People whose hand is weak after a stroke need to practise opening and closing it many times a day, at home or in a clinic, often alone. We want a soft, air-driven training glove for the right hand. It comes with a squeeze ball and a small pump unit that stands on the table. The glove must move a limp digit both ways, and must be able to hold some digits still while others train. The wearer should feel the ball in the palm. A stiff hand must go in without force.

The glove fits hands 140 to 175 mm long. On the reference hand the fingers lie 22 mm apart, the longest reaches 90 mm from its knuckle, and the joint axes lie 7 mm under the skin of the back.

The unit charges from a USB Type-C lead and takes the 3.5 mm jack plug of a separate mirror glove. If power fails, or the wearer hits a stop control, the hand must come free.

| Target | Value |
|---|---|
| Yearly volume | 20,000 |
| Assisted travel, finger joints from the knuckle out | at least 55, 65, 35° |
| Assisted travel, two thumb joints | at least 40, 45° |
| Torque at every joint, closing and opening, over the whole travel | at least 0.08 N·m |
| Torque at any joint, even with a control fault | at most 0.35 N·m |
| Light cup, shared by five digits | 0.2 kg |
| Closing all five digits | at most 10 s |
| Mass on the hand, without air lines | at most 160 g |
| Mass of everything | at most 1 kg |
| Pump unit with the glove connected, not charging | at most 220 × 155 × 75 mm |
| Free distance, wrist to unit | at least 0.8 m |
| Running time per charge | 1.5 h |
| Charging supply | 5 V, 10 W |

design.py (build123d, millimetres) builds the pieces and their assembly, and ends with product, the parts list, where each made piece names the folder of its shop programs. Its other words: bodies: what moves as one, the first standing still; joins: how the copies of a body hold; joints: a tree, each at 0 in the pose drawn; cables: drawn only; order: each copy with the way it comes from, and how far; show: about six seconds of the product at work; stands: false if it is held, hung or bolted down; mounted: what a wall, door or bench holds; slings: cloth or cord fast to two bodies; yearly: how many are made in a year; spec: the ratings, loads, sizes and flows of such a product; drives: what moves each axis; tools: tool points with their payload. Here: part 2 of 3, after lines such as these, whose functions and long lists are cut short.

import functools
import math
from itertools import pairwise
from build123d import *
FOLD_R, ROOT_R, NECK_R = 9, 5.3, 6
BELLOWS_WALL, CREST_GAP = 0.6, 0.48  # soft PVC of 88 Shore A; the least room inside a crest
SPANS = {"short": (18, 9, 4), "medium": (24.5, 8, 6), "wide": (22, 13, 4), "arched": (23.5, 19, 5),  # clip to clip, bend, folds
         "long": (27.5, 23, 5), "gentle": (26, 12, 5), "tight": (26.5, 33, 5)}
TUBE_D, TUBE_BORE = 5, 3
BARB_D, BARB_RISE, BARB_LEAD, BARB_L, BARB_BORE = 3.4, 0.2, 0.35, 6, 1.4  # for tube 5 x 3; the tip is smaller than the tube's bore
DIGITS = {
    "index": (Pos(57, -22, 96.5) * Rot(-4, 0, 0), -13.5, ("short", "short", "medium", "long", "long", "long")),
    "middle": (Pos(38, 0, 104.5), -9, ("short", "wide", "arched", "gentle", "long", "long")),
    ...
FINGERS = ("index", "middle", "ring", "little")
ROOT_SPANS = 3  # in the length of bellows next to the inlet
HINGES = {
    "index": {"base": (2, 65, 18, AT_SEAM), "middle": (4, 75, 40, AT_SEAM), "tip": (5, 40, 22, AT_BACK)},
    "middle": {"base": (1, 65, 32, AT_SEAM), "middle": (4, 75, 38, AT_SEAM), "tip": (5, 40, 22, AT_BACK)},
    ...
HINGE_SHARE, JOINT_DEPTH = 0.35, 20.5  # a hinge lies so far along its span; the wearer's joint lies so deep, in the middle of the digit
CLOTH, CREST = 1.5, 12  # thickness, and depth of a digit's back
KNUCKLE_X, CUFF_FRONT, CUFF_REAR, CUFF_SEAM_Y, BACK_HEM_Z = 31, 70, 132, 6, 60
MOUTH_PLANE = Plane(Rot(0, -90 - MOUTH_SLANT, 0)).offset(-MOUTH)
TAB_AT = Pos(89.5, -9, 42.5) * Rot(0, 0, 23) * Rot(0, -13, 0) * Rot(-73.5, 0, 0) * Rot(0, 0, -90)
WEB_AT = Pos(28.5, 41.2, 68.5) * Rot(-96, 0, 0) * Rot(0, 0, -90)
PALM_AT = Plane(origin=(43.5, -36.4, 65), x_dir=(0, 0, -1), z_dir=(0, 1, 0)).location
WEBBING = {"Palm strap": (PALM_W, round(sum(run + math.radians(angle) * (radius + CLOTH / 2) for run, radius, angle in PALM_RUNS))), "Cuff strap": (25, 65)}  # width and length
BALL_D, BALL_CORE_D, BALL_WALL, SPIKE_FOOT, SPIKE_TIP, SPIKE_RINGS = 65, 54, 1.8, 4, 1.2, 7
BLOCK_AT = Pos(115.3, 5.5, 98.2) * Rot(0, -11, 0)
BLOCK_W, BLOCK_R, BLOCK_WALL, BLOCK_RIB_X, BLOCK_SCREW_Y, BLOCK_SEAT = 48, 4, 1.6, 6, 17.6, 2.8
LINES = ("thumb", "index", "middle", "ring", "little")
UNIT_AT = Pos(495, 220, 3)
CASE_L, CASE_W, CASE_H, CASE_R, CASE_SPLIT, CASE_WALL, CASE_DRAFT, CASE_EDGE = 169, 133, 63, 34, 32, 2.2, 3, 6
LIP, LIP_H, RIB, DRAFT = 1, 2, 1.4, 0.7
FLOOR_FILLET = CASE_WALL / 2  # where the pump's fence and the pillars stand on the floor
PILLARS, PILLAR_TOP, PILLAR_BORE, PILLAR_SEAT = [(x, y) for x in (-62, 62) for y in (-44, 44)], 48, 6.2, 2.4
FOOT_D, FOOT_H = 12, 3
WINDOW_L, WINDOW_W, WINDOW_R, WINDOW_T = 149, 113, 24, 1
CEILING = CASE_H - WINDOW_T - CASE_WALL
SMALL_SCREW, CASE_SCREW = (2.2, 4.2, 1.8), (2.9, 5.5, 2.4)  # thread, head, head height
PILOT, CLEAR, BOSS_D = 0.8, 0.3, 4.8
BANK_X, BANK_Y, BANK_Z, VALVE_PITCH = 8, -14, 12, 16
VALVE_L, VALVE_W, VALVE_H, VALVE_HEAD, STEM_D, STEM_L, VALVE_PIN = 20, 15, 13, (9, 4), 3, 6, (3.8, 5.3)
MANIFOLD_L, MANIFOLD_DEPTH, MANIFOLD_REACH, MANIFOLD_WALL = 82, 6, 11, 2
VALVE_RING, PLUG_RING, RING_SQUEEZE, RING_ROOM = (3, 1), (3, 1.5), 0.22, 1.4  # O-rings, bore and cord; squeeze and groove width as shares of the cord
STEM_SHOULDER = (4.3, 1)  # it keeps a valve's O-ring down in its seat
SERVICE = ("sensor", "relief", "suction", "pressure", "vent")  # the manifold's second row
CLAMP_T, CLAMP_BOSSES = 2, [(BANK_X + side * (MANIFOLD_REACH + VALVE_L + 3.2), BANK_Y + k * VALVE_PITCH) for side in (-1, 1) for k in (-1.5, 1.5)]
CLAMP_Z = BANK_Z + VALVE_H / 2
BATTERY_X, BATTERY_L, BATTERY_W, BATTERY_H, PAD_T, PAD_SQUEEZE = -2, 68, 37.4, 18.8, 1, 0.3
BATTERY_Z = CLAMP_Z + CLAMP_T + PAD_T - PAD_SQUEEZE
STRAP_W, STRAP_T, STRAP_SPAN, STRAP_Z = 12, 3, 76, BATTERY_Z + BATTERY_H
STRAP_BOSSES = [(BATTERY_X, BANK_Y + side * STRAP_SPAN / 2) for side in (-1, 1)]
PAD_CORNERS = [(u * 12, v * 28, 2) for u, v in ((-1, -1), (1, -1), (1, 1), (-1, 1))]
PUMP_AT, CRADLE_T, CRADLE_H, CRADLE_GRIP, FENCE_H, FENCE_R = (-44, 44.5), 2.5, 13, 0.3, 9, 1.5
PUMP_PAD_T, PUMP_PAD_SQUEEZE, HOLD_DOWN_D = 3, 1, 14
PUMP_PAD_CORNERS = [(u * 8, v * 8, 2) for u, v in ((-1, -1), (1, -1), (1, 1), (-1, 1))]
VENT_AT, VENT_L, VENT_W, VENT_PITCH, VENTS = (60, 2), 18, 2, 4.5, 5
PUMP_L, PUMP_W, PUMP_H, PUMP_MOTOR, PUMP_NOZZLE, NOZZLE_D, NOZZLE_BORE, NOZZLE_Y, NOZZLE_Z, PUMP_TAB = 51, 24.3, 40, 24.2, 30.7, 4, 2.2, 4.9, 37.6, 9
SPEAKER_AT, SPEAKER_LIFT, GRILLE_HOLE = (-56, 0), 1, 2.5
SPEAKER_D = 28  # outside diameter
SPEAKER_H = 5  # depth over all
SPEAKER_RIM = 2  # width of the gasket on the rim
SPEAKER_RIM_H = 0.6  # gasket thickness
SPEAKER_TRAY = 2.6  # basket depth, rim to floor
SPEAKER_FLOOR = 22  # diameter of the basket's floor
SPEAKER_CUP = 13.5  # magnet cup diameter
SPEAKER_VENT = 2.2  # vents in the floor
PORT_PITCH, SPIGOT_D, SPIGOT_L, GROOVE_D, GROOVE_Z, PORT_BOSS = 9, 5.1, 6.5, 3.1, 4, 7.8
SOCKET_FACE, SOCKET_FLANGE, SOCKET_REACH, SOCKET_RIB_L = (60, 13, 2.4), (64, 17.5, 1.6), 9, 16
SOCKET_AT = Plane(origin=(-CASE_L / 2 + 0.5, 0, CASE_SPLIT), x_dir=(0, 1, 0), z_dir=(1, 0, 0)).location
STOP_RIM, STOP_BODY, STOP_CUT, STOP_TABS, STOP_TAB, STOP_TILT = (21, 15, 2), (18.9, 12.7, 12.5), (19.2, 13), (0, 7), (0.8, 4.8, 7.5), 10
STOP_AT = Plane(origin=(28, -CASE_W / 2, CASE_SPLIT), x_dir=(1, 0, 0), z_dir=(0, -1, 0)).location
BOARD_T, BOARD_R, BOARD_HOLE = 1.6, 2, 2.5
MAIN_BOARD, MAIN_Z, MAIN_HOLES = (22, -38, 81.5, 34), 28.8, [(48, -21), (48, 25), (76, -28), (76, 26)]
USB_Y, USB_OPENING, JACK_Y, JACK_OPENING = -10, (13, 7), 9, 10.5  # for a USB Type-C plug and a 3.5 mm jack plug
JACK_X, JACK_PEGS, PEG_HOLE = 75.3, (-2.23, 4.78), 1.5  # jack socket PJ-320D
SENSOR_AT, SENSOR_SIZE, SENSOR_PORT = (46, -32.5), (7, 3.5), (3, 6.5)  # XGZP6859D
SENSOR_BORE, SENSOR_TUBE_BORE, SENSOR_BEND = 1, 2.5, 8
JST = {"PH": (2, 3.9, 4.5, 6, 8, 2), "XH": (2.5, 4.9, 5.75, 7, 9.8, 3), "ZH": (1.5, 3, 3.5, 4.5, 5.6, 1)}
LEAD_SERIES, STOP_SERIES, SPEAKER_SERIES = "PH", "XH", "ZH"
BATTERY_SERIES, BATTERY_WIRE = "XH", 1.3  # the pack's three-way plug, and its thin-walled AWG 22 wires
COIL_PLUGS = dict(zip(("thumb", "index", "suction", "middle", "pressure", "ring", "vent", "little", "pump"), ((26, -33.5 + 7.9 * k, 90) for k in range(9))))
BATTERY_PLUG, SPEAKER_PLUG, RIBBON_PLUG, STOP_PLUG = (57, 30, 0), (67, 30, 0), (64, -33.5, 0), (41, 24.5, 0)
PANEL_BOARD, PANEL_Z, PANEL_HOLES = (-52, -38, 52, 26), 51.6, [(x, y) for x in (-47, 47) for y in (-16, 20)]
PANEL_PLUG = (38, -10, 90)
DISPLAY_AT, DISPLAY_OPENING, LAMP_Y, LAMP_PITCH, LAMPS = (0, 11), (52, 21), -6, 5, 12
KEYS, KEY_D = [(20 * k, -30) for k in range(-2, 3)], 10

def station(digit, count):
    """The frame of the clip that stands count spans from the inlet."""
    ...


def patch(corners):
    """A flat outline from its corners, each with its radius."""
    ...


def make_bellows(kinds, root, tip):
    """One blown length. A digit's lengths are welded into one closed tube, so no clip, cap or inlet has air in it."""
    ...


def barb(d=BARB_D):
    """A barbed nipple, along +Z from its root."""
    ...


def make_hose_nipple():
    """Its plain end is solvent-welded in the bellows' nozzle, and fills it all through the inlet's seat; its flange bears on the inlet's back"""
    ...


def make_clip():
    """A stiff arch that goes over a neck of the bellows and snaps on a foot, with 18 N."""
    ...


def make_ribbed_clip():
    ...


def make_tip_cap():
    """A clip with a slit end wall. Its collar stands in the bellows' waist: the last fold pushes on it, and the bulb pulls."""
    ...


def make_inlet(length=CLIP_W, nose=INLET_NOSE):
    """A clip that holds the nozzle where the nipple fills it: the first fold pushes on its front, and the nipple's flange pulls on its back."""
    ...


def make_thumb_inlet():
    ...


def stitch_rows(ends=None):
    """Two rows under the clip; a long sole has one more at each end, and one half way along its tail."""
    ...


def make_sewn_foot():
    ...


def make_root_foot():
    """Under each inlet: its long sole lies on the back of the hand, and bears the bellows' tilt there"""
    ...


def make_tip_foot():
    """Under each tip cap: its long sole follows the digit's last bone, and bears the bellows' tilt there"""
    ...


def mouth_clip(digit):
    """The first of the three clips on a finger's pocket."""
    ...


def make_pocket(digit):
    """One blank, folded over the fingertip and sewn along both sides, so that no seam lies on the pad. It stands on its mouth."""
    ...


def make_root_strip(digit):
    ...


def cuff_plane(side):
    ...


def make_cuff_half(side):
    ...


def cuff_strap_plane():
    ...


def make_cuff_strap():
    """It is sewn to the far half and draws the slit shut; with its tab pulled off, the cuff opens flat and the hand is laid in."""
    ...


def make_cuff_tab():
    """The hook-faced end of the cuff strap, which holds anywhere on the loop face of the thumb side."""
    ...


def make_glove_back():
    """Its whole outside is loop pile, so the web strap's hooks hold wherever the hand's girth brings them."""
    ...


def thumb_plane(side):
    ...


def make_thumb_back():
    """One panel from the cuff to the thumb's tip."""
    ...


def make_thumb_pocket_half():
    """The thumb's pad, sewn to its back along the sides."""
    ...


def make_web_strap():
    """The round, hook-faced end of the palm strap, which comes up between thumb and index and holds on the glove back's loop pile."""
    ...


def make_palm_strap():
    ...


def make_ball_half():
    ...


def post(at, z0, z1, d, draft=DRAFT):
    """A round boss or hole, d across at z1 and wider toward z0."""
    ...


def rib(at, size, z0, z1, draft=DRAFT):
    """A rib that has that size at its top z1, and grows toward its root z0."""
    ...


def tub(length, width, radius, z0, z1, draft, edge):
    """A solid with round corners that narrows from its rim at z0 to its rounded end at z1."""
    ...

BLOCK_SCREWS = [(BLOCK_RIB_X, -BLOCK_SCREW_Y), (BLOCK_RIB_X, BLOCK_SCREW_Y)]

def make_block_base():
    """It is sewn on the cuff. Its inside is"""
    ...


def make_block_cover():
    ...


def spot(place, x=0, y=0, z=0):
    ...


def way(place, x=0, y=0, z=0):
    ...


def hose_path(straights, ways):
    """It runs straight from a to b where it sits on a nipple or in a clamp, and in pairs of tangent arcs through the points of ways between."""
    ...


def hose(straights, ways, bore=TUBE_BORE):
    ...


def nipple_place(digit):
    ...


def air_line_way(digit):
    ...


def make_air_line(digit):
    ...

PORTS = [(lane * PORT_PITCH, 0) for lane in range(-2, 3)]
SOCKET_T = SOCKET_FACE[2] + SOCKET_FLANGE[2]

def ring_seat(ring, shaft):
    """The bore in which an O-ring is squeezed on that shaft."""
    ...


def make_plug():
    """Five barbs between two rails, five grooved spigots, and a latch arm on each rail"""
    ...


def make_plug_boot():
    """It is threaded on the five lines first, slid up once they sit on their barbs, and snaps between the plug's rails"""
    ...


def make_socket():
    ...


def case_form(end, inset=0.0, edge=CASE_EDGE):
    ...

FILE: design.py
def case_openings():
    """Half of each opening lies in each shell: the air socket, the charging port, the mirror glove's jack and the stop switch."""
    wide, high = SOCKET_FACE[0] / 2 + 0.15, SOCKET_FACE[1] / 2 + 0.15
    with BuildPart() as openings:
        with BuildSketch(Plane.YZ.offset(-CASE_L / 2).shift_origin((-CASE_L / 2, 0, CASE_SPLIT))) as mouth:
            Polygon((wide + 0.2, 0), (wide, high), (-wide, high), (-wide - 0.2, 0), (-wide, -high), (wide, -high), align=None)
            fillet(mouth.vertices().filter_by(lambda v: abs(v.Y) > 1), 3)
        extrude(amount=CASE_WALL + 0.6, both=True)
        with BuildSketch(Plane.YZ.offset(CASE_L / 2)):
            with Locations((USB_Y, CASE_SPLIT)):
                SlotOverall(*USB_OPENING)
            with Locations((JACK_Y, CASE_SPLIT)):
                Circle(JACK_OPENING / 2)
        extrude(amount=CASE_WALL + 0.6, both=True)
        with BuildSketch(Plane(STOP_AT)):
            wide, high = (size / 2 for size in STOP_CUT)
            Polygon((wide + 0.1, 0), (wide, high), (-wide, high), (-wide - 0.1, 0), (-wide, -high), (wide, -high), align=None)
        extrude(amount=CASE_WALL + 0.6, both=True)
    return openings.part


def socket_ribs(end):
    """Two ribs from a shell's floor or ceiling, which take the push of the plug."""
    top = CASE_SPLIT + math.copysign(1, end - CASE_SPLIT)
    return [rib(((SOCKET_RIB_L - CASE_L) / 2, side * (SOCKET_FLANGE[0] / 2 - 1.2)), (SOCKET_RIB_L, RIB - 0.2), end, top, 0.5) & case_form(end, 1) for side in (-1, 1)]


def flange_slot(side):
    return rib((spot(SOCKET_AT, z=SOCKET_T - 1).X, 0), (2.2, SOCKET_FLANGE[0] + 1), CASE_SPLIT, CASE_SPLIT + side * (SOCKET_FLANGE[1] / 2 + 0.2))


def pillar_wells():
    return [post(at, -1, PILLAR_TOP - PILLAR_SEAT, PILLAR_BORE) for at in PILLARS]


def pump_fence(floor):
    """A wall round the pump's cradle, which it grips"""
    top, sizes = CASE_WALL + FENCE_H, [s + 2 * (CRADLE_T - CRADLE_GRIP) for s in (PUMP_L, PUMP_W)]
    foot = RIB + CRADLE_GRIP + (top - floor) * math.tan(math.radians(DRAFT))
    with BuildPart() as fence:
        with Locations((PUMP_AT[0] + PUMP_L / 2, PUMP_AT[1])):
            add(tub(*(s + 2 * foot for s in sizes), FENCE_R + foot, floor, top, DRAFT, 0))
            add(tub(*sizes, FENCE_R, floor, top, -DRAFT, 0), mode=Mode.SUBTRACT)
    return fence.part


def make_lower_shell():
    floor, bank_floor, reach = CASE_WALL - 0.5, BANK_Z - VALVE_H / 2, MANIFOLD_REACH + VALVE_L
    with BuildPart() as shell:
        add(case_form(0))
        add(case_form(CASE_SPLIT + LIP_H, CASE_WALL - LIP, 0))
        add(case_form(CASE_WALL, CASE_WALL), mode=Mode.SUBTRACT)
        add(tub(CASE_L - 2 * CASE_WALL, CASE_W - 2 * CASE_WALL, CASE_R - CASE_WALL, CASE_SPLIT, CASE_SPLIT + LIP_H, 0, 0), mode=Mode.SUBTRACT)
        with Locations((0, 0, CASE_SPLIT)):  # the lip stops at the openings
            for x, y, width in ((-CASE_L / 2, 0, SOCKET_FLANGE[0] + 1), (CASE_L / 2, (USB_Y + JACK_Y) / 2 - 1, JACK_Y - USB_Y + USB_OPENING[0])):
                with Locations((x, y)):
                    Box(4 * CASE_WALL, width, 2 * LIP_H, align=(Align.CENTER, Align.CENTER, Align.MIN), mode=Mode.SUBTRACT)
            with Locations((STOP_AT.position.X, -CASE_W / 2)):
                Box(STOP_RIM[0], 4 * CASE_WALL, 2 * LIP_H, align=(Align.CENTER, Align.CENTER, Align.MIN), mode=Mode.SUBTRACT)
        add([post(at, floor, PILLAR_TOP, PILLAR_BORE + 3) for at in PILLARS] + [pump_fence(floor)])
        fillet(shell.edges(Select.NEW), FLOOR_FILLET)
        add([post(at, floor, CLAMP_Z, BOSS_D) for at in CLAMP_BOSSES] + [post(at, floor, MAIN_Z, BOSS_D) for at in MAIN_HOLES])
        for side in (-1, 1):  # the valve bank lies on these ribs, between stops at its ends and sides
            add([rib((BANK_X + side * x, BANK_Y), (RIB, MANIFOLD_L), floor, bank_floor) for x in (3, MANIFOLD_REACH + 4, reach - 4)])
            add(rib((BANK_X + side * (reach + 0.2 + RIB / 2), BANK_Y), (RIB, MANIFOLD_L), floor, bank_floor + 1.6))
            add(rib((BANK_X, BANK_Y + side * (MANIFOLD_L / 2 + 0.25 + RIB / 2)), (2 * MANIFOLD_DEPTH, RIB), floor, BANK_Z + 2))
        add(socket_ribs(1))
        add(flange_slot(-1), mode=Mode.SUBTRACT)
        add(post(SPEAKER_AT, floor, CASE_WALL + 3, SPEAKER_D + 0.3 + 2 * RIB))
        add(post(SPEAKER_AT, CASE_WALL + 4, CASE_WALL + SPEAKER_LIFT, SPEAKER_D + 0.3), mode=Mode.SUBTRACT)
        add(post(SPEAKER_AT, CASE_WALL + 4, CASE_WALL, SPEAKER_D - 2 * SPEAKER_RIM), mode=Mode.SUBTRACT)
        with Locations(SPEAKER_AT), HexLocations(GRILLE_HOLE * 0.8, 5, 4):
            Cylinder(GRILLE_HOLE / 2, 2 * CASE_WALL + 1, mode=Mode.SUBTRACT)  # for the sound
        with BuildSketch():  # room air for the pump, and a way out for the charger's heat
            with Locations(VENT_AT), GridLocations(VENT_PITCH, 1, VENTS, 1):
                SlotOverall(VENT_L, VENT_W, rotation=90)
        extrude(amount=CASE_WALL + 0.5, mode=Mode.SUBTRACT)
        add(pillar_wells() + [post(at, PILLAR_TOP, PILLAR_TOP - 3, CASE_SCREW[0] + CLEAR, 0) for at in PILLARS], mode=Mode.SUBTRACT)
        add([post(at, z, z - 10, PILOT * SMALL_SCREW[0], 0.3) for holes, z in ((CLAMP_BOSSES, CLAMP_Z), (MAIN_HOLES, MAIN_Z)) for at in holes], mode=Mode.SUBTRACT)
        add(case_openings(), mode=Mode.SUBTRACT)
    return shell.part


def window_recess():
    return tub(WINDOW_L + 0.5, WINDOW_W + 0.5, WINDOW_R + 0.25, CASE_H + 1, CASE_H - WINDOW_T, 2, 0)


def make_upper_shell():
    with BuildPart() as shell:
        add(case_form(CASE_H))
        add(case_form(CEILING, CASE_WALL), mode=Mode.SUBTRACT)
        add(case_form(CASE_SPLIT + LIP_H + 0.2, CASE_WALL - LIP - 0.15, 0), mode=Mode.SUBTRACT)
        add(window_recess(), mode=Mode.SUBTRACT)
        add(socket_ribs(CEILING + 1))
        add(flange_slot(1), mode=Mode.SUBTRACT)
        x, y, z = spot(PUMP_PAD_PLACE, z=PUMP_PAD_T - PUMP_PAD_SQUEEZE)  # a ring holds the pump down, through its pad
        add(post((x, y), CEILING + 0.5, z, HOLD_DOWN_D))
        add(post((x, y), z, CEILING, HOLD_DOWN_D - 2 * RIB), mode=Mode.SUBTRACT)
        add([post(at, CEILING + 0.5, PILLAR_TOP, 6.4) for at in PILLARS] + [post(at, CEILING + 0.5, PANEL_Z + BOARD_T, BOSS_D) for at in PANEL_HOLES])
        add([post(at, PILLAR_TOP, CEILING - 0.5, PILOT * CASE_SCREW[0] - 0.05, 0.3) for at in PILLARS], mode=Mode.SUBTRACT)
        add([post(at, PANEL_Z, CEILING - 0.5, PILOT * SMALL_SCREW[0], 0.3) for at in PANEL_HOLES], mode=Mode.SUBTRACT)
        add([rib(DISPLAY_AT, DISPLAY_OPENING, CEILING - 1, CASE_H), rib((0, LAMP_Y), (LAMPS * LAMP_PITCH, 4), CEILING - 1, CASE_H)], mode=Mode.SUBTRACT)
        add(case_openings(), mode=Mode.SUBTRACT)
    return shell.part


def window_outline():
    with BuildSketch() as outline:
        RectangleRounded(WINDOW_L, WINDOW_W, WINDOW_R)
    return outline.sketch


def make_window():
    with BuildPart() as window:
        extrude(window_outline(), WINDOW_T)
    return window.part


# ======== Valve bank: x along the row, y up, z out from the manifold's weld

SEATS = [(lane * VALVE_PITCH, 0) for lane in range(-2, 3)]


def bank_side(side):
    """The frame of the finger row (-1) or the service row (1)."""
    return Plane(origin=(BANK_X, BANK_Y, BANK_Z), x_dir=(0, side, 0), z_dir=(side, 0, 0)).location


def seat_of(name):
    """Where the valve of that name meets the manifold."""
    side, lane = (-1, 2 - LINES.index(name)) if name in LINES else (1, SERVICE.index(name) - 2)
    return bank_side(side) * Pos(lane * VALVE_PITCH, 0, MANIFOLD_REACH)


def make_manifold(side):
    """Two trays, welded rim to rim. The service tray has the locating tongue and the sensor's nipple."""
    seat, deep = ring_seat(VALVE_RING, STEM_D), STEM_SHOULDER[1] + RING_ROOM * VALVE_RING[1]
    inner = (MANIFOLD_L - 2 * MANIFOLD_WALL, VALVE_H - 2 * MANIFOLD_WALL)
    with BuildPart() as tray:
        add(tub(MANIFOLD_L, VALVE_H, 3, 0, MANIFOLD_DEPTH, 1, 0))
        if side > 0:
            add(tub(inner[0] - 0.15, inner[1] - 0.15, 1.5, 0, -1, 2, 0))
        add(tub(*(s - 2 * (side > 0) for s in inner), 1.5 - 0.5 * (side > 0), -1 * (side > 0), MANIFOLD_DEPTH - MANIFOLD_WALL, 1, 0), mode=Mode.SUBTRACT)
        for k, at in enumerate(SEATS):
            add(post(at, MANIFOLD_DEPTH, MANIFOLD_REACH, 7, 1))
            if side > 0 and SERVICE[k] == "sensor":
                add(Pos(*at, MANIFOLD_REACH) * barb(SENSOR_PORT[0]))
                add([post(at, 0, MANIFOLD_REACH - 1, BARB_BORE, 0.6), post(at, 0, MANIFOLD_REACH + BARB_L, SENSOR_BORE, 0.6)], mode=Mode.SUBTRACT)  # stepped, for a stiff core pin
            else:
                add(post(at, MANIFOLD_REACH, 0, STEM_D + 0.15, 0.5), mode=Mode.SUBTRACT)
                add(post(at, MANIFOLD_REACH, MANIFOLD_REACH - deep, seat, 0.6), mode=Mode.SUBTRACT)
                add(post(at, MANIFOLD_REACH, MANIFOLD_REACH - 0.6, seat, 25), mode=Mode.SUBTRACT)
    return tray.part


def valve_stem():
    return [post((0, 0), 0, -STEM_L, STEM_D, 0), post((0, 0), 0, -STEM_SHOULDER[1], STEM_SHOULDER[0], 0)]


def make_valve(ports):
    """A miniature solenoid valve: stem, coil in its yoke, head and nipple; the three-way one has a side port to the room."""
    head_d, head_l = VALVE_HEAD
    with BuildPart() as valve:
        Box(VALVE_W, VALVE_H, VALVE_L, align=(Align.CENTER, Align.CENTER, Align.MIN))
        with Locations((0, 0, VALVE_L / 2)):
            Box(VALVE_W, VALVE_H - 2, VALVE_L - 3, mode=Mode.SUBTRACT)
        add([post((0, 0), 0, VALVE_L, VALVE_H - 2.5, 0), *valve_stem(), post((0, 0), VALVE_L, VALVE_L + head_l, head_d, 0)])
        add(Pos(0, 0, VALVE_L + head_l) * barb())
        add([post((side * VALVE_PIN[0], VALVE_PIN[1]), VALVE_L, VALVE_L + 1, 1, 0) for side in (-1, 1)])
        if ports == 3:
            with Locations(Pos(0, 0, VALVE_L + head_l - 1.7) * Rot(-90, 0, 0)):
                add(post((0, 0), 0, VALVE_H - 2, STEM_D, 0))
        Hole(BARB_BORE / 2)
    return valve.part


def make_relief_valve():
    with BuildPart() as valve:
        add([post((0, 0), 0, VALVE_L, VALVE_H, 0), *valve_stem()])
        add([post((0, 0), -STEM_L, 2, BARB_BORE, 0), post((0, 0), VALVE_L, VALVE_L - 2, 3, 0)], mode=Mode.SUBTRACT)
    return valve.part


def make_muffler():
    with BuildPart() as muffler:
        add(post((0, 0), 0, 6, 5.6, 0))
        chamfer(muffler.edges().group_by(Axis.Z)[-1], 0.6)
        add(post((0, 0), 0, 4, STEM_D - 0.04, 0), mode=Mode.SUBTRACT)
    return muffler.part


def make_valve_clamp():
    """It holds the valve bank down, and is the battery's tray."""
    with BuildPart() as clamp:
        with BuildSketch():
            with Locations((BANK_X, BANK_Y)):
                RectangleRounded(2 * (MANIFOLD_REACH + VALVE_L) - 2, MANIFOLD_L, 2)
            with Locations(tuple(spot(seat_of("sensor"), VALVE_PITCH / 2 - 1, 0, 0.5))[:2]):  # open over the sensor's barb, so that its tube is pushed on in plain view
                RectangleRounded(2 * VALVE_L, 2 * VALVE_PITCH, 2, align=(Align.MIN, Align.MAX), mode=Mode.SUBTRACT)
            for x, y in CLAMP_BOSSES:
                with Locations((x - math.copysign(2.5, x - BANK_X), y)):
                    SlotOverall(11, 6)
        extrude(amount=CLAMP_T)
        add(rib((BATTERY_X, BANK_Y), (BATTERY_W + 0.6 + 2 * RIB, BATTERY_L + 0.6 + 2 * RIB), CLAMP_T, CLAMP_T + 5))
        add(rib((BATTERY_X, BANK_Y), (BATTERY_W + 0.5, BATTERY_L + 0.5), CLAMP_T + 6, CLAMP_T), mode=Mode.SUBTRACT)
        add([post((MAIN_BOARD[0] + 9, BANK_Y + k * VALVE_PITCH), CLAMP_T, MAIN_Z - CLAMP_Z, 2.6) for k in (-0.5, 1.5)])  # under the board's row of plugs
        add([post(at, CLAMP_T, STRAP_Z - CLAMP_Z, BOSS_D) for at in STRAP_BOSSES])
        add([post(at, STRAP_Z - CLAMP_Z, STRAP_Z - CLAMP_Z - 10, PILOT * SMALL_SCREW[0], 0.3) for at in STRAP_BOSSES], mode=Mode.SUBTRACT)
        with Locations(CLAMP_BOSSES):
            Hole((SMALL_SCREW[0] + CLEAR) / 2)
    return clamp.part


def make_battery():
    """Two 18650 cells side by side, in a sleeve."""
    with BuildPart() as pack:
        with BuildSketch(Plane.XZ):
            with Locations((0, BATTERY_H / 2)):
                SlotOverall(BATTERY_W, BATTERY_H)
        extrude(amount=BATTERY_L / 2, both=True)
        fillet(pack.edges().group_by(Axis.Y)[0] + pack.edges().group_by(Axis.Y)[-1], 1)
    return pack.part


def make_battery_strap():
    """It is screwed down over the pack, and presses it into its pad."""
    with BuildPart() as strap:
        add(tub(STRAP_W, STRAP_SPAN + 2 * BOSS_D - 2, 4, 0, STRAP_T, 1, 0.5))
        with GridLocations(1, STRAP_SPAN, 1, 2):
            Hole((SMALL_SCREW[0] + CLEAR) / 2)
    return strap.part


def make_battery_pad():
    with BuildPart() as pad:
        extrude(patch(PAD_CORNERS), PAD_T)
    return pad.part


# ======== Pump

PUMP_PLACE = Pos(*PUMP_AT, CASE_WALL + CRADLE_T)
PUMP_PAD_PLACE = PUMP_PLACE * Pos(PUMP_W / 2, 0, PUMP_H)
SPEAKER_PLACE = Pos(*SPEAKER_AT, CASE_WALL + SPEAKER_LIFT) * Rot(180, 0, 0)


def make_pump():
    with BuildPart() as pump:
        Box(PUMP_W - 4.3, PUMP_W, PUMP_W, align=(Align.MIN, Align.CENTER, Align.MIN))
        with Locations((0, 0, PUMP_W)):
            Box(PUMP_W, PUMP_W, PUMP_H - PUMP_W, align=(Align.MIN, Align.CENTER, Align.MIN))
        with BuildSketch(Plane.YZ):
            with Locations((0, PUMP_W / 2)):
                Circle(PUMP_MOTOR / 2)
        extrude(amount=PUMP_L)
        with Locations([(PUMP_L, side * PUMP_TAB, PUMP_W / 2) for side in (-1, 1)]):
            Box(4, 2.6, 0.5, align=(Align.MIN, Align.CENTER, Align.CENTER))
        for d, start, mode in ((NOZZLE_D, PUMP_W, Mode.ADD), (NOZZLE_BORE, PUMP_W - 6, Mode.SUBTRACT)):
            with BuildSketch(Plane.YZ.offset(start)):
                with Locations((-NOZZLE_Y, NOZZLE_Z), (NOZZLE_Y, NOZZLE_Z)):
                    Circle(d / 2)
            extrude(amount=PUMP_NOZZLE - start, mode=mode)
        with Locations((PUMP_W / 2, 0, PUMP_H)), GridLocations(PUMP_W - 5.5, PUMP_W - 5.5, 2, 2):
            Cylinder(1.9, 1.2, mode=Mode.SUBTRACT)  # the head's four screws
    return pump.part


def make_pump_cradle():
    """A soft trough that grips the pump and keeps its hum from the case."""
    with BuildPart() as cradle:
        with Locations((PUMP_L / 2, 0, -CRADLE_T)):
            Box(PUMP_L + 2 * CRADLE_T, PUMP_W + 2 * CRADLE_T, CRADLE_H, align=(Align.CENTER, Align.CENTER, Align.MIN))
        fillet(cradle.edges().filter_by(Axis.Z), FENCE_R + CRADLE_GRIP)
        chamfer(cradle.edges().group_by(Axis.Z)[0], FLOOR_FILLET)
        with Locations((PUMP_L / 2, 0, 0)):
            Box(PUMP_L - 2 * CRADLE_GRIP, PUMP_W - 2 * CRADLE_GRIP, CRADLE_H, align=(Align.CENTER, Align.CENTER, Align.MIN), mode=Mode.SUBTRACT)
        chamfer(cradle.faces().sort_by(Axis.Z)[-1].inner_wires()[0].edges(), 0.6)
    return cradle.part


def make_pump_pad():
    with BuildPart() as pad:
        extrude(patch(PUMP_PAD_CORNERS), PUMP_PAD_T)
    return pad.part


def on_valve(name):
    return spot(seat_of(name), z=VALVE_L + VALVE_HEAD[1] + BARB_L + 0.5), spot(seat_of(name), z=VALVE_L + VALVE_HEAD[1] + 0.2)


def make_finger_tube(digit):
    x = (LINES.index(digit) - 2) * PORT_PITCH
    start, end = (spot(SOCKET_AT, x, z=SOCKET_REACH + 0.2), spot(SOCKET_AT, x, z=SOCKET_REACH + BARB_L + 0.5)), on_valve(digit)
    return hose([start, end], [[]])


PUMP_WAYS = {"pressure": (-1, [(8, 40.5, 39.5), (28, 41, 24), (45, 37, 13.5), (59, 27, 12), (65, 14, 12), (60, 4.5, 12)]),
             "suction": (1, [(10, 49.4, 40), (31, 47.5, 29), (48, 39, 21), (61, 30, 19), (70, 14, 17), (70.5, -2, 14.5), (62, -12, 12.4)])}


def make_pump_tube(name):
    side, points = PUMP_WAYS[name]
    at = spot(PUMP_PLACE, PUMP_W + 0.2, side * NOZZLE_Y, NOZZLE_Z)
    with BuildPart() as tube:
        add(hose([(at + Vector(9, 0, 0), at + Vector(10, 0, 0)), on_valve(name)], [points]))
        with BuildSketch(Plane.XY.shift_origin((at.X, at.Y, 0)).offset(at.Z)):  # its end is stretched over the pump's nozzle
            Polygon((0, NOZZLE_D / 2 - 0.05), (6.5, NOZZLE_D / 2 - 0.05), (9, TUBE_BORE / 2), (9, TUBE_D / 2), (6.5, NOZZLE_D / 2 + 0.85), (0, NOZZLE_D / 2 + 0.85), align=None)
        revolve(axis=Axis(at, (1, 0, 0)))
    return tube.part


SENSOR_PLACE = Pos(*SENSOR_AT, MAIN_Z + BOARD_T)


def make_sensor():
    (size, high), (port_d, port_l) = SENSOR_SIZE, SENSOR_PORT
    with BuildPart() as sensor:
        Box(size, size, high, align=(Align.CENTER, Align.CENTER, Align.MIN))
        add(post((0, 0), high, high + port_l, port_d, 0))
        add(post((0, 0), high - 1, high + port_l, SENSOR_BORE, 0), mode=Mode.SUBTRACT)
    return sensor.part


def make_sensor_tube():
    """It rises beside the main board, and comes down on the sensor's port."""
    low, top = SENSOR_SIZE[1] + 0.2, SENSOR_SIZE[1] + SENSOR_PORT[1]
    return hose([(spot(seat_of("sensor"), z=0.2), spot(seat_of("sensor"), z=VALVE_L - 4)), (spot(SENSOR_PLACE, 0, -2 * SENSOR_BEND, -6), spot(SENSOR_PLACE, 0, -2 * SENSOR_BEND, top)),
                 (spot(SENSOR_PLACE, z=top), spot(SENSOR_PLACE, z=low))], [[], [spot(SENSOR_PLACE, 0, -SENSOR_BEND, top + SENSOR_BEND)]], SENSOR_TUBE_BORE)


# ======== Boards and small bought parts

def board(corners, holes):
    x0, y0, x1, y1 = corners
    with BuildPart() as plate:
        with BuildSketch():
            with Locations(((x0 + x1) / 2, (y0 + y1) / 2)):
                RectangleRounded(x1 - x0, y1 - y0, BOARD_R)
            with Locations(holes):
                Circle(BOARD_HOLE / 2, mode=Mode.SUBTRACT)
        extrude(amount=BOARD_T)
    return plate.part


def make_main_board():
    with BuildPart() as plate:
        add(board(MAIN_BOARD, MAIN_HOLES))
        with Locations([(JACK_X + peg, JACK_Y) for peg in JACK_PEGS]):
            Hole(PEG_HOLE / 2)
    return plate.part


def make_panel_board():
    return board(PANEL_BOARD, PANEL_HOLES)


def make_lead_plug(pins, series=LEAD_SERIES):
    pitch, ends, width, high, mated, _ = JST[series]
    length = pitch * (pins - 1) + ends
    with BuildPart() as plug:
        with Locations((0, 0, 1.5)):
            Box(length - 1.1, width - 1.1, high - 1.5, align=(Align.CENTER, Align.CENTER, Align.MIN))
        with Locations((0, -width / 2, 2.5)):
            Box(1.4, 1, high - 2.5, align=(Align.CENTER, Align.MIN, Align.MIN))  # key
        with Locations((0, 0, high)):
            Box(length - 0.1, width, mated - high, align=(Align.CENTER, Align.CENTER, Align.MIN))
    return plug.part


def make_lead_socket(pins, series=LEAD_SERIES):
    pitch, ends, width, high, *_ = JST[series]
    length = pitch * (pins - 1) + ends
    with BuildPart() as socket:
        Box(length, width, high, align=(Align.CENTER, Align.CENTER, Align.MIN))
        with Locations((0, 0, 1.5)):
            Box(length - 1, width - 1, high, align=(Align.CENTER, Align.CENTER, Align.MIN), mode=Mode.SUBTRACT)
        with Locations((0, -width / 2, 2.4)):
            Box(1.6, 2, high, align=(Align.CENTER, Align.CENTER, Align.MIN), mode=Mode.SUBTRACT)
    return socket.part


def on_main(x, y, turn):
    return Pos(x, y, MAIN_Z + BOARD_T) * Rot(0, 0, turn)


PANEL_PLUG_PLACE = Pos(*PANEL_PLUG[:2], PANEL_Z) * Rot(0, 0, PANEL_PLUG[2]) * Rot(180, 0, 0)


def make_stop_housing():
    """Its rim lies outside the case's wall, and a wedge at each end inside."""
    (length, width, depth), pivot = STOP_BODY, STOP_RIM[2] / 2
    with BuildPart() as housing:
        add(tub(*STOP_RIM[:2], 1, 0, STOP_RIM[2], 0, 0.5))
        Box(*STOP_BODY, align=(Align.CENTER, Align.CENTER, Align.MAX))
        with BuildSketch(Plane.XZ):
            Polygon((length / 2, -CASE_WALL), (length / 2, -8), (length / 2 + 0.75, -CASE_WALL - 0.4), align=None)
            mirror(about=Plane.YZ)
        extrude(amount=2.8, both=True)
        with Locations((0, 0, pivot)):
            Box(length - 2, width - 1.4, 11, mode=Mode.SUBTRACT)  # the rocker's well
            Cylinder(0.65, width - 0.5, rotation=(90, 0, 0), mode=Mode.SUBTRACT)
        with Locations([(x, 0, -depth) for x in STOP_TABS]):
            Box(*STOP_TAB, align=(Align.CENTER, Align.CENTER, Align.MAX))
    return housing.part


def make_stop_rocker():
    """It tips about its origin."""
    reach, rise = STOP_BODY[0] / 2 - 1.2, math.tan(math.radians(STOP_TILT))
    with BuildPart() as rocker:
        with BuildSketch(Plane.XZ):
            Circle(reach)
            Polygon((0, 1.3), (-reach, 1.3 + reach * rise), (-reach, -2), (reach, -2), (reach, 1.3 + reach * rise), align=None, mode=Mode.INTERSECT)
        extrude(amount=STOP_BODY[1] / 2 - 0.85, both=True)
        Cylinder(0.6, STOP_BODY[1] - 0.6, rotation=(90, 0, 0))
    return rocker.part


def make_touch_spring():
    with BuildPart() as spring:
        with BuildSketch():
            Circle(KEY_D / 2)
            Circle(KEY_D / 2 - 0.5, mode=Mode.SUBTRACT)
        extrude(amount=CEILING - PANEL_Z - BOARD_T)
    return spring.part


def make_speaker_basket():
    a, b, g = SPEAKER_D / 2 - SPEAKER_RIM - 0.8, SPEAKER_FLOOR / 2, -SPEAKER_RIM_H
    with BuildPart() as basket:
        with BuildSketch(Plane.XZ):  # 0.5 mm sheet, pressed to a tray with a flat rim
            with BuildLine():
                Polyline((0, -SPEAKER_TRAY), (b, -SPEAKER_TRAY), (a, g), (SPEAKER_D / 2, g), (SPEAKER_D / 2, g - 0.5), (a + 0.5, g - 0.5), (b + 0.4, -SPEAKER_TRAY - 0.5), (0, -SPEAKER_TRAY - 0.5), close=True)
            make_face()
        revolve(axis=Axis.Z)
        with PolarLocations((SPEAKER_CUP + SPEAKER_FLOOR) / 4, 6):
            Cylinder(SPEAKER_VENT / 2, 100, mode=Mode.SUBTRACT)
        with Locations((0, 0, -SPEAKER_H)):
            Cylinder(SPEAKER_CUP / 2, SPEAKER_H - SPEAKER_TRAY, align=(Align.CENTER, Align.CENTER, Align.MIN))  # the magnet in its cup
        fillet(basket.edges().group_by(Axis.Z)[0], 0.5)
    return basket.part


def make_speaker_cone():
    a, g, c = SPEAKER_D / 2 - SPEAKER_RIM, -SPEAKER_RIM_H, SPEAKER_CUP * 0.36
    roll, low = 0.07 * SPEAKER_D, -SPEAKER_TRAY + 0.6
    with BuildPart() as cone:
        with BuildSketch(Plane.XZ):  # rim, roll, cone and dome: one curve drawn twice, 0.25 mm apart
            with BuildLine():
                for up in (0, 0.25):
                    Line((a - 0.02, g + up), (a - 0.8, g + up))
                    ThreePointArc((a - 0.8, g + up), (a - 0.8 - roll / 2, g + up + 0.1 * roll), (a - 0.8 - roll, g + up))
                    Line((a - 0.8 - roll, g + up), (c, low + up))
                    ThreePointArc((c, low + up), (c / 2, low + up + 0.19 * c), (0, low + up + 0.25 * c))
                Line((a - 0.02, g), (a - 0.02, g + 0.25))
                Line((0, low + 0.25 * c), (0, low + 0.25 * c + 0.25))
            make_face()
        revolve(axis=Axis.Z)
    return cone.part


def make_speaker_gasket():
    with BuildPart() as gasket:
        Cylinder(SPEAKER_D / 2, SPEAKER_RIM_H, align=(Align.CENTER, Align.CENTER, Align.MAX))
        Cylinder(SPEAKER_D / 2 - SPEAKER_RIM, SPEAKER_RIM_H, align=(Align.CENTER, Align.CENTER, Align.MAX), mode=Mode.SUBTRACT)
    return gasket.part


def make_speaker_terminals():
    wide = (SPEAKER_FLOOR - SPEAKER_CUP) / 2 - 0.6
    with BuildPart() as terminals:
        with Locations((0, -(SPEAKER_FLOOR + SPEAKER_CUP) / 4, -SPEAKER_TRAY - 0.5)):
            Box(SPEAKER_CUP * 0.38, wide, 0.6, align=(Align.CENTER, Align.CENTER, Align.MAX))
        with Locations((-SPEAKER_CUP * 0.1, -(SPEAKER_FLOOR + SPEAKER_CUP) / 4, -SPEAKER_TRAY - 1.1), (SPEAKER_CUP * 0.1, -(SPEAKER_FLOOR + SPEAKER_CUP) / 4, -SPEAKER_TRAY - 1.1)):
            Cylinder(min(wide, SPEAKER_CUP * 0.2) * 0.4, 0.2, align=(Align.CENTER, Align.CENTER, Align.MAX))  # solder
    return terminals.part


def make_screw(size, length):
    d, head, high = size
    with BuildPart() as screw:
        with BuildSketch(Plane.XZ):
            Polygon((0, -length), (0.1 * d, -length), (d / 2, 0.8 * d - length), (d / 2, 0), (head / 2, 0), (head / 2, 0.55 * high), (head / 3, high), (0, high), align=None)
        revolve(axis=Axis.Z)
        with Locations((0, 0, high)):
            Box(head / 2, d / 5, high, mode=Mode.SUBTRACT)
            Box(d / 5, head / 2, high, mode=Mode.SUBTRACT)
    return screw.part


def make_ring(ring):
    with BuildPart() as seal:
        Torus((ring[0] + ring[1]) / 2, ring[1] / 2)
    return seal.part


def make_foot():
    with BuildPart() as foot:
        Cone(FOOT_D / 2 - 1, FOOT_D / 2, FOOT_H, align=(Align.CENTER, Align.CENTER, Align.MAX))
    return foot.part

# ======== Where the copies stand

def lengths(digit):
    """The first and the last clip of each blown length; one lies over each hinge."""
    last = len(DIGITS[digit][2])
    return list(pairwise(sorted({0, ROOT_SPANS, last - 1, last})))


def digit_spots():
    """For each piece that the digits share, the digit and the clip at which each of its copies stands."""
    spots, blown = {}, {}
    for digit, (_, _, kinds) in DIGITS.items():
        last = len(kinds)
        for k in range(last + 1):
            fitting = ("Thumb inlet" if digit == "thumb" else "Inlet") if k == 0 else "Tip cap" if k == last else "Ribbed clip" if k == (1 if digit == "thumb" else 2) else "Clip"
            for name in (fitting, "Root foot" if k == 0 else "Tip foot" if k == last else "Sewn foot"):
                spots.setdefault(name, []).append((digit, k))
        for a, b in lengths(digit):
            name = f"Bellows {'root' if a == 0 else 'tip' if b == last else 'mid'} {next(kind for kind in kinds[a:b] if kind != 'short')}"
            spots.setdefault(name, []).append((digit, a))
            blown[name] = kinds[a:b], a == 0, b == last
    return spots, blown


SPOTS, BLOWN = digit_spots()
LONG_FINGERS = FINGERS[:3]
TWO_WAY, THREE_WAY = (*LINES, "vent"), ("suction", "pressure")


def copies(name, part):
    return [station(*at) * part for at in SPOTS[name]]


def blown(name):
    return copies(name, make_bellows(*BLOWN[name]))


def root_feet(part):
    """The tail points toward the wrist; the thumb's lies under its bellows, along the thumb's first bone."""
    return [station(digit, k) * Rot(0, 0, 180 * (digit == "thumb")) * part for digit, k in SPOTS["Root foot"]]


def pockets(digits):
    part = make_pocket(digits[0])
    return [station(digit, mouth_clip(digit)) * MOUTH_PLANE.location * part for digit in digits]


def in_unit(places, part):
    return [UNIT_AT * place * part for place in places]


if __name__ == "__main__":
    short_screw, long_screw = make_screw(SMALL_SCREW, 6.5), make_screw(SMALL_SCREW, 9.5)
    assembly = Compound(children=[
        cuff_plane(-1).location * make_cuff_half(-1),  # Cuff thumb side-1
        cuff_plane(1).location * make_cuff_half(1),  # Cuff far side-1
        cuff_strap_plane().location * make_cuff_strap(),  # Cuff strap-1
        TAB_AT * make_cuff_tab(),  # Cuff tab-1
        make_glove_back(),  # Glove back-1
        thumb_plane(-1).location * make_thumb_back(),  # Thumb back-1
        thumb_plane(1).location * make_thumb_pocket_half(),  # Thumb pocket far half-1
        WEB_AT * make_web_strap(),  # Web strap-1
        PALM_AT * make_palm_strap(),  # Palm strap-1
        DIGITS["index"][0] * make_root_strip("index"),  # Index cloth strip-1
        DIGITS["middle"][0] * make_root_strip("middle"),  # Middle cloth strip-1
        DIGITS["ring"][0] * make_root_strip("ring"),  # Ring cloth strip-1
        DIGITS["little"][0] * make_root_strip("little"),  # Little cloth strip-1
        *pockets(LONG_FINGERS),  # Pocket
        *pockets(["little"]),  # Little pocket
        *copies("Sewn foot", make_sewn_foot()),  # Sewn foot
        *root_feet(make_root_foot()),  # Root foot
        *copies("Tip foot", make_tip_foot()),  # Tip foot
        *blown("Bellows root medium"),  # Bellows root medium
        *blown("Bellows root wide"),  # Bellows root wide
        *blown("Bellows root tight"),  # Bellows root tight
        *blown("Bellows root gentle"),  # Bellows root gentle
        *blown("Bellows mid long"),  # Bellows mid long
        *blown("Bellows mid gentle"),  # Bellows mid gentle
        *blown("Bellows mid tight"),  # Bellows mid tight
        *blown("Bellows tip long"),  # Bellows tip long
        *blown("Bellows tip gentle"),  # Bellows tip gentle
        *copies("Clip", make_clip()),  # Clip
        *copies("Ribbed clip", make_ribbed_clip()),  # Ribbed clip
        *copies("Tip cap", make_tip_cap()),  # Tip cap
        *copies("Inlet", make_inlet()),  # Inlet
        *copies("Thumb inlet", make_thumb_inlet()),  # Thumb inlet
        *[nipple_place(digit) * nipple for nipple in [make_hose_nipple()] for digit in LINES],  # Hose nipple
        BLOCK_AT * make_block_base(),  # Wrist block base-1
        BLOCK_AT * make_block_cover(),  # Wrist block cover-1
        *[BLOCK_AT * Pos(*at, BLOCK_SEAT) * long_screw for at in BLOCK_SCREWS],  # Block screw
        make_air_line("thumb"),  # Thumb air line-1
        make_air_line("index"),  # Index air line-1
        make_air_line("middle"),  # Middle air line-1
        make_air_line("ring"),  # Ring air line-1
        make_air_line("little"),  # Little air line-1
        *[Pos(0, 0, BALL_D / 2) * Rot(turn, 0, 0) * half for half in [make_ball_half()] for turn in (90, -90)],  # Ball half
        UNIT_AT * SOCKET_AT * make_plug(),  # Air plug-1
        UNIT_AT * SOCKET_AT * make_plug_boot(),  # Plug boot-1
        UNIT_AT * SOCKET_AT * make_socket(),  # Air socket-1
        *in_unit([SOCKET_AT * Pos(*at, GROOVE_Z) for at in PORTS], make_ring(PLUG_RING)),  # Plug seal
        UNIT_AT * make_lower_shell(),  # Lower shell-1
        UNIT_AT * make_upper_shell(),  # Upper shell-1
        UNIT_AT * Pos(0, 0, CASE_H - WINDOW_T) * make_window(),  # Window-1
        *in_unit([Pos(*at, PILLAR_TOP - PILLAR_SEAT) * Rot(180, 0, 0) for at in PILLARS], make_screw(CASE_SCREW, 9.5)),  # Case screw
        *in_unit([Pos(*at) for at in PILLARS], make_foot()),  # Foot
        UNIT_AT * bank_side(-1) * make_manifold(-1),  # Manifold finger tray-1
        UNIT_AT * bank_side(1) * make_manifold(1),  # Manifold service tray-1
        *in_unit([seat_of(name) * Pos(0, 0, -STEM_SHOULDER[1] - RING_ROOM * VALVE_RING[1] / 2) for name in (*TWO_WAY, *THREE_WAY, "relief")], make_ring(VALVE_RING)),  # Valve seal
        *in_unit(map(seat_of, TWO_WAY), make_valve(2)),  # Shut-off valve
        *in_unit(map(seat_of, THREE_WAY), make_valve(3)),  # Reversing valve
        UNIT_AT * seat_of("relief") * make_relief_valve(),  # Relief valve-1
        *in_unit([seat_of(name) * Pos(0, VALVE_H - 6, VALVE_L + VALVE_HEAD[1] - 1.7) * Rot(-90, 0, 0) for name in THREE_WAY], make_muffler()),  # Muffler
        UNIT_AT * Pos(0, 0, CLAMP_Z) * make_valve_clamp(),  # Valve clamp-1
        *in_unit([Pos(*at, CLAMP_Z + CLAMP_T) for at in CLAMP_BOSSES], long_screw),  # Clamp screw
        UNIT_AT * Pos(BATTERY_X, BANK_Y, CLAMP_Z + CLAMP_T) * make_battery_pad(),  # Battery pad-1
        UNIT_AT * Pos(BATTERY_X, BANK_Y, BATTERY_Z) * make_battery(),  # Battery-1
        UNIT_AT * Pos(BATTERY_X, BANK_Y, STRAP_Z) * make_battery_strap(),  # Battery strap-1
        *in_unit([Pos(*at, STRAP_Z + STRAP_T) for at in STRAP_BOSSES], long_screw),  # Strap screw
        UNIT_AT * PUMP_PLACE * make_pump_cradle(),  # Pump cradle-1
        UNIT_AT * PUMP_PLACE * make_pump(),  # Pump-1
        UNIT_AT * PUMP_PAD_PLACE * make_pump_pad(),  # Pump pad-1
        UNIT_AT * make_finger_tube("thumb"),  # Thumb tube-1
        UNIT_AT * make_finger_tube("index"),  # Index tube-1
        UNIT_AT * make_finger_tube("middle"),  # Middle tube-1
        UNIT_AT * make_finger_tube("ring"),  # Ring tube-1
        UNIT_AT * make_finger_tube("little"),  # Little tube-1
        UNIT_AT * make_pump_tube("pressure"),  # Pressure tube-1
        UNIT_AT * make_pump_tube("suction"),  # Suction tube-1
        UNIT_AT * make_sensor_tube(),  # Sensor tube-1
        UNIT_AT * SPEAKER_PLACE * make_speaker_basket(),  # Speaker basket-1
        UNIT_AT * SPEAKER_PLACE * make_speaker_cone(),  # Speaker cone-1
        UNIT_AT * SPEAKER_PLACE * make_speaker_gasket(),  # Speaker gasket-1
        UNIT_AT * SPEAKER_PLACE * make_speaker_terminals(),  # Speaker terminals-1
        UNIT_AT * STOP_AT * make_stop_housing(),  # Stop switch-1
        UNIT_AT * STOP_AT * Pos(0, 0, STOP_RIM[2] / 2) * Rot(0, STOP_TILT, 0) * make_stop_rocker(),  # Stop rocker-1
        UNIT_AT * Pos(0, 0, MAIN_Z) * make_main_board(),  # Main board-1
        *in_unit([Pos(*at, MAIN_Z + BOARD_T) for at in MAIN_HOLES], short_screw),  # Main board screw
        UNIT_AT * SENSOR_PLACE * make_sensor(),  # Pressure sensor-1
        *in_unit([on_main(*at) for at in COIL_PLUGS.values()], make_lead_socket(2)),  # Lead socket
        *in_unit([on_main(*at) for at in COIL_PLUGS.values()], make_lead_plug(2)),  # Lead plug
        UNIT_AT * on_main(*SPEAKER_PLUG) * make_lead_socket(2, SPEAKER_SERIES),  # Speaker lead socket-1
        UNIT_AT * on_main(*SPEAKER_PLUG) * make_lead_plug(2, SPEAKER_SERIES),  # Speaker lead plug-1
        UNIT_AT * on_main(*STOP_PLUG) * make_lead_socket(2, STOP_SERIES),  # Stop lead socket-1
        UNIT_AT * on_main(*STOP_PLUG) * make_lead_plug(2, STOP_SERIES),  # Stop lead plug-1
        UNIT_AT * on_main(*BATTERY_PLUG) * make_lead_socket(3, BATTERY_SERIES),  # Battery socket-1
        UNIT_AT * on_main(*BATTERY_PLUG) * make_lead_plug(3, BATTERY_SERIES),  # Battery plug-1
        *in_unit([on_main(*RIBBON_PLUG), PANEL_PLUG_PLACE], make_lead_socket(8)),  # Ribbon socket
        *in_unit([on_main(*RIBBON_PLUG), PANEL_PLUG_PLACE], make_lead_plug(8)),  # Ribbon plug
        UNIT_AT * Pos(0, 0, PANEL_Z) * make_panel_board(),  # Panel board-1
        *in_unit([Pos(*at, PANEL_Z) * Rot(180, 0, 0) for at in PANEL_HOLES], short_screw),  # Panel screw
        *in_unit([Pos(*at, PANEL_Z + BOARD_T) for at in KEYS], make_touch_spring()),  # Touch spring
    ])


# ======== The product

def named(start, digit, k):
    """The copy, of a piece whose name begins so, that stands at that clip."""
    return next(f"{name}-{spots.index((digit, k)) + 1}" for name, spots in SPOTS.items() if name.startswith(start) and (digit, k) in spots)


def fitting(digit, k):
    return named(("Clip", "Ribbed", "Tip cap", "Inlet", "Thumb inlet"), digit, k)


def sewn_foot(digit, k):
    return named(("Sewn foot", "Root foot", "Tip foot"), digit, k)


def bellows(digit, k):
    """The length that holds the span k."""
    return named("Bellows", digit, max(first for first, _ in lengths(digit) if first <= k))


def link(digit, k):
    """The body that carries the span of bellows k, and the clip at its far end."""
    return next((f"{digit} {joint}" for joint, (over, *_) in reversed(HINGES[digit].items()) if k >= over), "hand")


def some(name, count):
    return [f"{name}-{k + 1}" for k in range(count)]


def put(names, side, travel=20):
    return {"put": [names] if isinstance(names, str) else names, "from": side, "travel": travel}


def laid(names):
    return [{"put": [name], "in_place": "threaded"} for name in names]


def made(name, material, finish, **more):
    return {name: {"folder": name.lower().replace(" ", "_"), "material": material, "finish": finish, **more}}


def bought(name, sold_as, finish, grams, **more):
    return {name: {"bought": sold_as, "finish": finish, "grams": grams, **more}}


UP, DOWN, LEFT, RIGHT, NEAR, FAR = [0, 0, 1], [0, 0, -1], [-1, 0, 0], [1, 0, 0], [0, -1, 0], [0, 1, 0]
GREY_CLOTH, BLACK_CLOTH, BLACK, MATT_BLACK, WHITE = "#d9d2d4 fabric", "#211f21 fabric", "#19191d plastic", "#2a2a2e plastic", "white plastic"
STOP = "snap-in rocker switch with a red rocker, 1-pole, 6 A"
WORKING_BAR, RELIEF_BAR, PUMP_BAR, SUCTION_BAR, STROKE_SECONDS = 0.8, 0.9, 1, 0.65, 3  # what holds air is sized for all that the pump can give
SPEAKER = "small loudspeaker 28 x 5, 8 ohm, 0.5 W"
pieces = {}
for name in ("Cuff thumb side", "Cuff far side", "Cuff tab"):
    pieces |= made(name, "fabric", BLACK_CLOTH)
for name in ("Glove back", "Thumb back", "Web strap", "Pocket", "Little pocket", "Thumb pocket far half", *(f"{digit.title()} cloth strip" for digit in FINGERS)):
    pieces |= made(name, "fabric", GREY_CLOTH)
for name, (width, cut) in WEBBING.items():
    pieces |= {name: {"bought": f"polyester webbing {width} x {CLOTH}, from the roll, hot-cut {cut} long", "material": "fabric", "finish": BLACK_CLOTH}}
for name in BLOWN:
    pieces |= made(name, "PVC", BLACK, flexible=True)
for name in ("Clip", "Ribbed clip", "Tip cap", "Inlet", "Thumb inlet"):
    pieces |= made(name, "PP", MATT_BLACK)
for digit in LINES:
    cut = round(hose_path(*air_line_way(digit)).length)
    pieces |= {f"{digit.title()} air line": {"bought": f"polyurethane tube 5 x 3, cut {cut} long", "material": "TPU", "finish": BLACK, "flexible": True, "tube": TUBE_D}}
for name, bore in (dict.fromkeys((*LINES, *THREE_WAY), TUBE_BORE) | {"sensor": SENSOR_TUBE_BORE}).items():
    pieces |= {f"{name.title()} tube": {"bought": f"silicone tube {TUBE_D} x {bore}", "material": "silicone", "finish": "#e4e4e0 rubber", "flexible": True, "tube": TUBE_D}}
for name, pins, series in (("Lead", 2, LEAD_SERIES), ("Battery", 3, BATTERY_SERIES), ("Ribbon", 8, LEAD_SERIES), ("Speaker lead", 2, SPEAKER_SERIES), ("Stop lead", 2, STOP_SERIES)):
    for half in ("socket", "plug"):
        pieces |= bought(f"{name} {half}", f"JST {series} connector, {pins}-way, {JST[series][-1]} A", WHITE, round(0.015 * JST[series][0] ** 2 * pins, 2), material="PA6")
pieces |= {
    **made("Sewn foot", "acetal (POM)", MATT_BLACK), **made("Root foot", "acetal (POM)", MATT_BLACK), **made("Tip foot", "acetal (POM)", MATT_BLACK),
    **made("Plug boot", "silicone", "#232326 rubber"), **made("Battery strap", "ABS", "grey plastic"), **made("Hose nipple", "ABS", BLACK),
    **made("Wrist block base", "ABS", BLACK), **made("Wrist block cover", "ABS", BLACK), **made("Ball half", "TPE", "#1666dc plastic"),
    **made("Air plug", "acetal (POM)", BLACK), **made("Air socket", "ABS", "grey plastic"), **made("Lower shell", "ABS", WHITE), **made("Upper shell", "ABS", WHITE),
    **made("Window", "acrylic", "#1d2024 plastic"), **made("Manifold finger tray", "ABS", "grey plastic"), **made("Manifold service tray", "ABS", "grey plastic"),
    **made("Valve clamp", "ABS", "grey plastic"), **made("Battery pad", "foam", "black rubber"), **made("Pump pad", "foam", "black rubber"),
    **made("Pump cradle", "silicone", "#c8ccd0 rubber"), **made("Main board", "FR4", "green"), **made("Panel board", "FR4", "green"),
    **bought("Pump", "diaphragm air pump 6 V 1.8 W, 3 L/min, -65 to 100 kPa", "#3a3a3c plastic", 71),
    **bought("Shut-off valve", "miniature solenoid valve 2/2, open at rest, 6 V 0.5 W", "zinc steel", 13),
    **bought("Reversing valve", "miniature solenoid valve 3/2, 6 V 0.5 W", "zinc steel", 14),
    **bought("Relief valve", f"spring relief valve, opens at {round(100 * RELIEF_BAR)} kPa", WHITE, 3),
    **bought("Stop switch", STOP, BLACK, 2.8, material="PA6"), **bought("Stop rocker", STOP, "#c0281e plastic", 0.9, material="PA6"),
    **bought("Muffler", "porous polyethylene muffler for a 3 mm port", WHITE, 0.1),
    **bought("Battery", "lithium-ion pack of two 18650 cells, 3.7 V 4400 mAh, with protection and thermistor", "#2a62c9 plastic", 94),
    **bought("Speaker basket", SPEAKER, "zinc steel", 5.2, material="zinc steel"), **bought("Speaker cone", SPEAKER, "black", 0.16, material="paper or polyester film", flexible=True),
    **bought("Speaker gasket", SPEAKER, "grey", 0.08, material="grey board"), **bought("Speaker terminals", SPEAKER, "green", 0.03, material="epoxy board with solder pads"),
    **bought("Pressure sensor", "pressure sensor XGZP6859D, -100 to 100 kPa, 3.3 V", BLACK, 0.6),
    **bought("Touch spring", "touch key spring, 10 across, 10 long when free, 0.5 wire", "nickel", 0.3),
    **{name: {"bought": "TAPPING 2.2x6.5"} for name in ("Main board screw", "Panel screw")}, **{name: {"bought": "TAPPING 2.2x9.5"} for name in ("Clamp screw", "Strap screw")},
    "Block screw": {"bought": "TAPPING 2.2x9.5", "finish": "blackened steel"}, "Case screw": {"bought": "TAPPING 2.9x9.5"},
    "Plug seal": {"bought": "ORING 3x1.5", "material": "rubber NBR"}, "Valve seal": {"bought": "ORING 3x1", "material": "rubber NBR"}, "Foot": {"bought": "FOOT 12x3"},
}

# How a digit works. The feet are sewn straight on stretch neoprene, and no tape runs along it: its back grows by the 24 mm that a whole curl asks,
#   so the fingertip stays seated in its pocket. The zigzag-stitched hems and side seams lie nearly level with the wearer's joints, and give
#   only a tenth of their length: they take the bellows' push, and keep the pocket on.
#   Suction pulls the pocket's end on the fingertip, and turns the digit about its own joints; stretched cloth and folds pull with it, 0.29 N m in all on a fist.
# Necks and folds keep their shape to over 80 kPa of suction, also when stretched over a fist; the pump draws 65.
BELLOWS_AREA = math.pi * ((FOLD_R + ROOT_R) / 2 - BELLOWS_WALL) ** 2
FOLD_RATE, CLOTH_PULL = 3, 6  # N/mm of a mean fold in the stiffest digit; N in a digit's back over a fist


def closing_torque(thrust, lever):
    return (thrust * lever - CLOTH_PULL * (lever - CREST - CLOTH / 2)) / 1000


def net_torque(digit, lever):
    """What is left for a joint of the wearer, in N m, at the worse end of the stroke, once folds and cloth have taken their share."""
    hinges, rate = HINGES[digit].values(), FOLD_RATE / sum(SPANS[kind][2] for kind in DIGITS[digit][2])
    longer = sum(math.radians(travel - bent) * depth for _, travel, bent, depth in hinges)
    shorter = sum(math.radians(bent) * depth for _, _, bent, depth in hinges)
    closing = closing_torque(WORKING_BAR / 10 * BELLOWS_AREA - rate * longer, lever)
    return round(min(closing, (SUCTION_BAR / 10 * BELLOWS_AREA - rate * shorter) * JOINT_DEPTH / 1000), 2)


# A digit bends all along, over the wearer's joints, and one valve feeds it: its two or three hinges and their drives always move together
# Each foot is stitched on while its panel lies flat, before a pocket's sides are closed; the bellows is then laid on the saddles, and the clips snap over it.
# Panels are die-cut flat with an allowance; where they meet edge to edge they are trimmed, butted and zigzag-stitched, as neoprene is.
bodies, joints, drives, slings, joins, stall_steps, digit_steps, tools = {"hand": []}, [], [], [], [], [], [], []
for digit, (root, heading, kinds) in DIGITS.items():
    last, nipple = len(kinds), f"Hose nipple-{LINES.index(digit) + 1}"
    outward, tube = [way(station(digit, k), z=1) for k in range(last + 1)], [bellows(digit, first) for first, _ in lengths(digit)]
    for k in range(last + 1):
        bodies.setdefault(link(digit, k - 1), []).extend([fitting(digit, k), sewn_foot(digit, k)])
        joins.append([fitting(digit, k), sewn_foot(digit, k), "snap"])
    for joint, (over, travel, bent, depth) in HINGES[digit].items():
        name, place = f"{digit} {joint}", station(digit, over + HINGE_SHARE)
        bodies[name].append(bellows(digit, over))
        joints.append({"name": name, "type": "hinge", "on": link(digit, over - 1), "moves": name, "at": spot(place, z=-depth), "axis": way(place, y=-1),
                       "range": [-bent, travel - bent], "flexes": bellows(digit, over)})
        peak = round(closing_torque(RELIEF_BAR / 10 * BELLOWS_AREA, depth), 2)  # at mid-stroke, where the folds are at rest
        drives.append({"joint": name, "by": [fitting(digit, over), bellows(digit, over)], "rated": net_torque(digit, depth), "peak": peak, "speed": round(travel / STROKE_SECONDS)})
    joins += [[a, b, "glue"] for a, b in pairwise([nipple, *tube])] + [[tube[0], fitting(digit, 0), "snap"], [tube[-1], fitting(digit, last), "snap"]]
    feet = [put(sewn_foot(digit, k), outward[k], 10) for k in range(last + 1)]
    if digit == "thumb":
        cloth, pocket = "Thumb back-1", "Thumb pocket far half-1"
        under = ["Cuff thumb side-1"] + [cloth] * last
        bodies["thumb base"].append(cloth)
        bodies["thumb tip"].append(pocket)
        slings.append([cloth, "hand", "thumb tip"])
        joins += [[cloth, other, "sew"] for other in ("Cuff thumb side-1", pocket, sewn_foot(digit, 0))]
        stall_steps += [{"group": "thumb stall", "steps": [{"put": [cloth]}, *feet[1:], put(pocket, FAR)]}, put("@thumb stall", NEAR, 40), feet[0]]
    else:
        cloth, pocket, mouth = f"{digit.title()} cloth strip-1", f"Pocket-{FINGERS.index(digit) + 1}" if digit in LONG_FINGERS else "Little pocket-1", mouth_clip(digit)
        on_back = sum(spot(station(digit, k), stitch_rows()[-1], z=-CREST).X > KNUCKLE_X for k in range(mouth))
        under = ["Glove back-1"] * on_back + [cloth] * (mouth - on_back) + [pocket] * (last + 1 - mouth)
        bodies[f"{digit} base"].append(cloth)
        bodies[f"{digit} middle"].append(pocket)
        slings += [[cloth, "hand", f"{digit} base"], [pocket, f"{digit} base", f"{digit} tip"]]
        joins += [[cloth, other, "sew"] for other in ("Glove back-1", pocket)]
        sewing = [{"put": [pocket]}, *feet[mouth:], put(cloth, way(station(digit, mouth - 0.3), 1), 14), *feet[on_back:mouth]]
        stall_steps += [{"group": f"{digit} stall", "steps": sewing}, put(f"@{digit} stall", way(root, x=-1, z=1), 40), *feet[:on_back]]
    joins += [[sewn_foot(digit, k), panel, "sew"] for k, panel in enumerate(under)]
    welding = [{"put": tube[:1]}, put(nipple, way(station(digit, 0), 1), 10), *(put(bellows(digit, k), way(station(digit, k), -1), 10) for k, _ in lengths(digit)[1:])]
    digit_steps += [{"group": f"{digit} bellows", "steps": welding}, put(f"@{digit} bellows", way(station(digit, last * 0.55), z=1), 40)]
    digit_steps += [put(fitting(digit, k), outward[k], 25) for k in range(last + 1)]
    joins += [[f"{digit.title()} air line-1", other, "press"] for other in (nipple, "Air plug-1", "Plug boot-1")]
    joins += [[f"{digit.title()} tube-1", other, "press"] for other in ("Air socket-1", f"Shut-off valve-{LINES.index(digit) + 1}")]
    tools.append({"on": fitting(digit, last), "at": spot(station(digit, last), z=-18), "payload_kg": 0.04})  # a fifth of a 0.2 kg glass
bodies["stop"] = ["Stop rocker-1"]
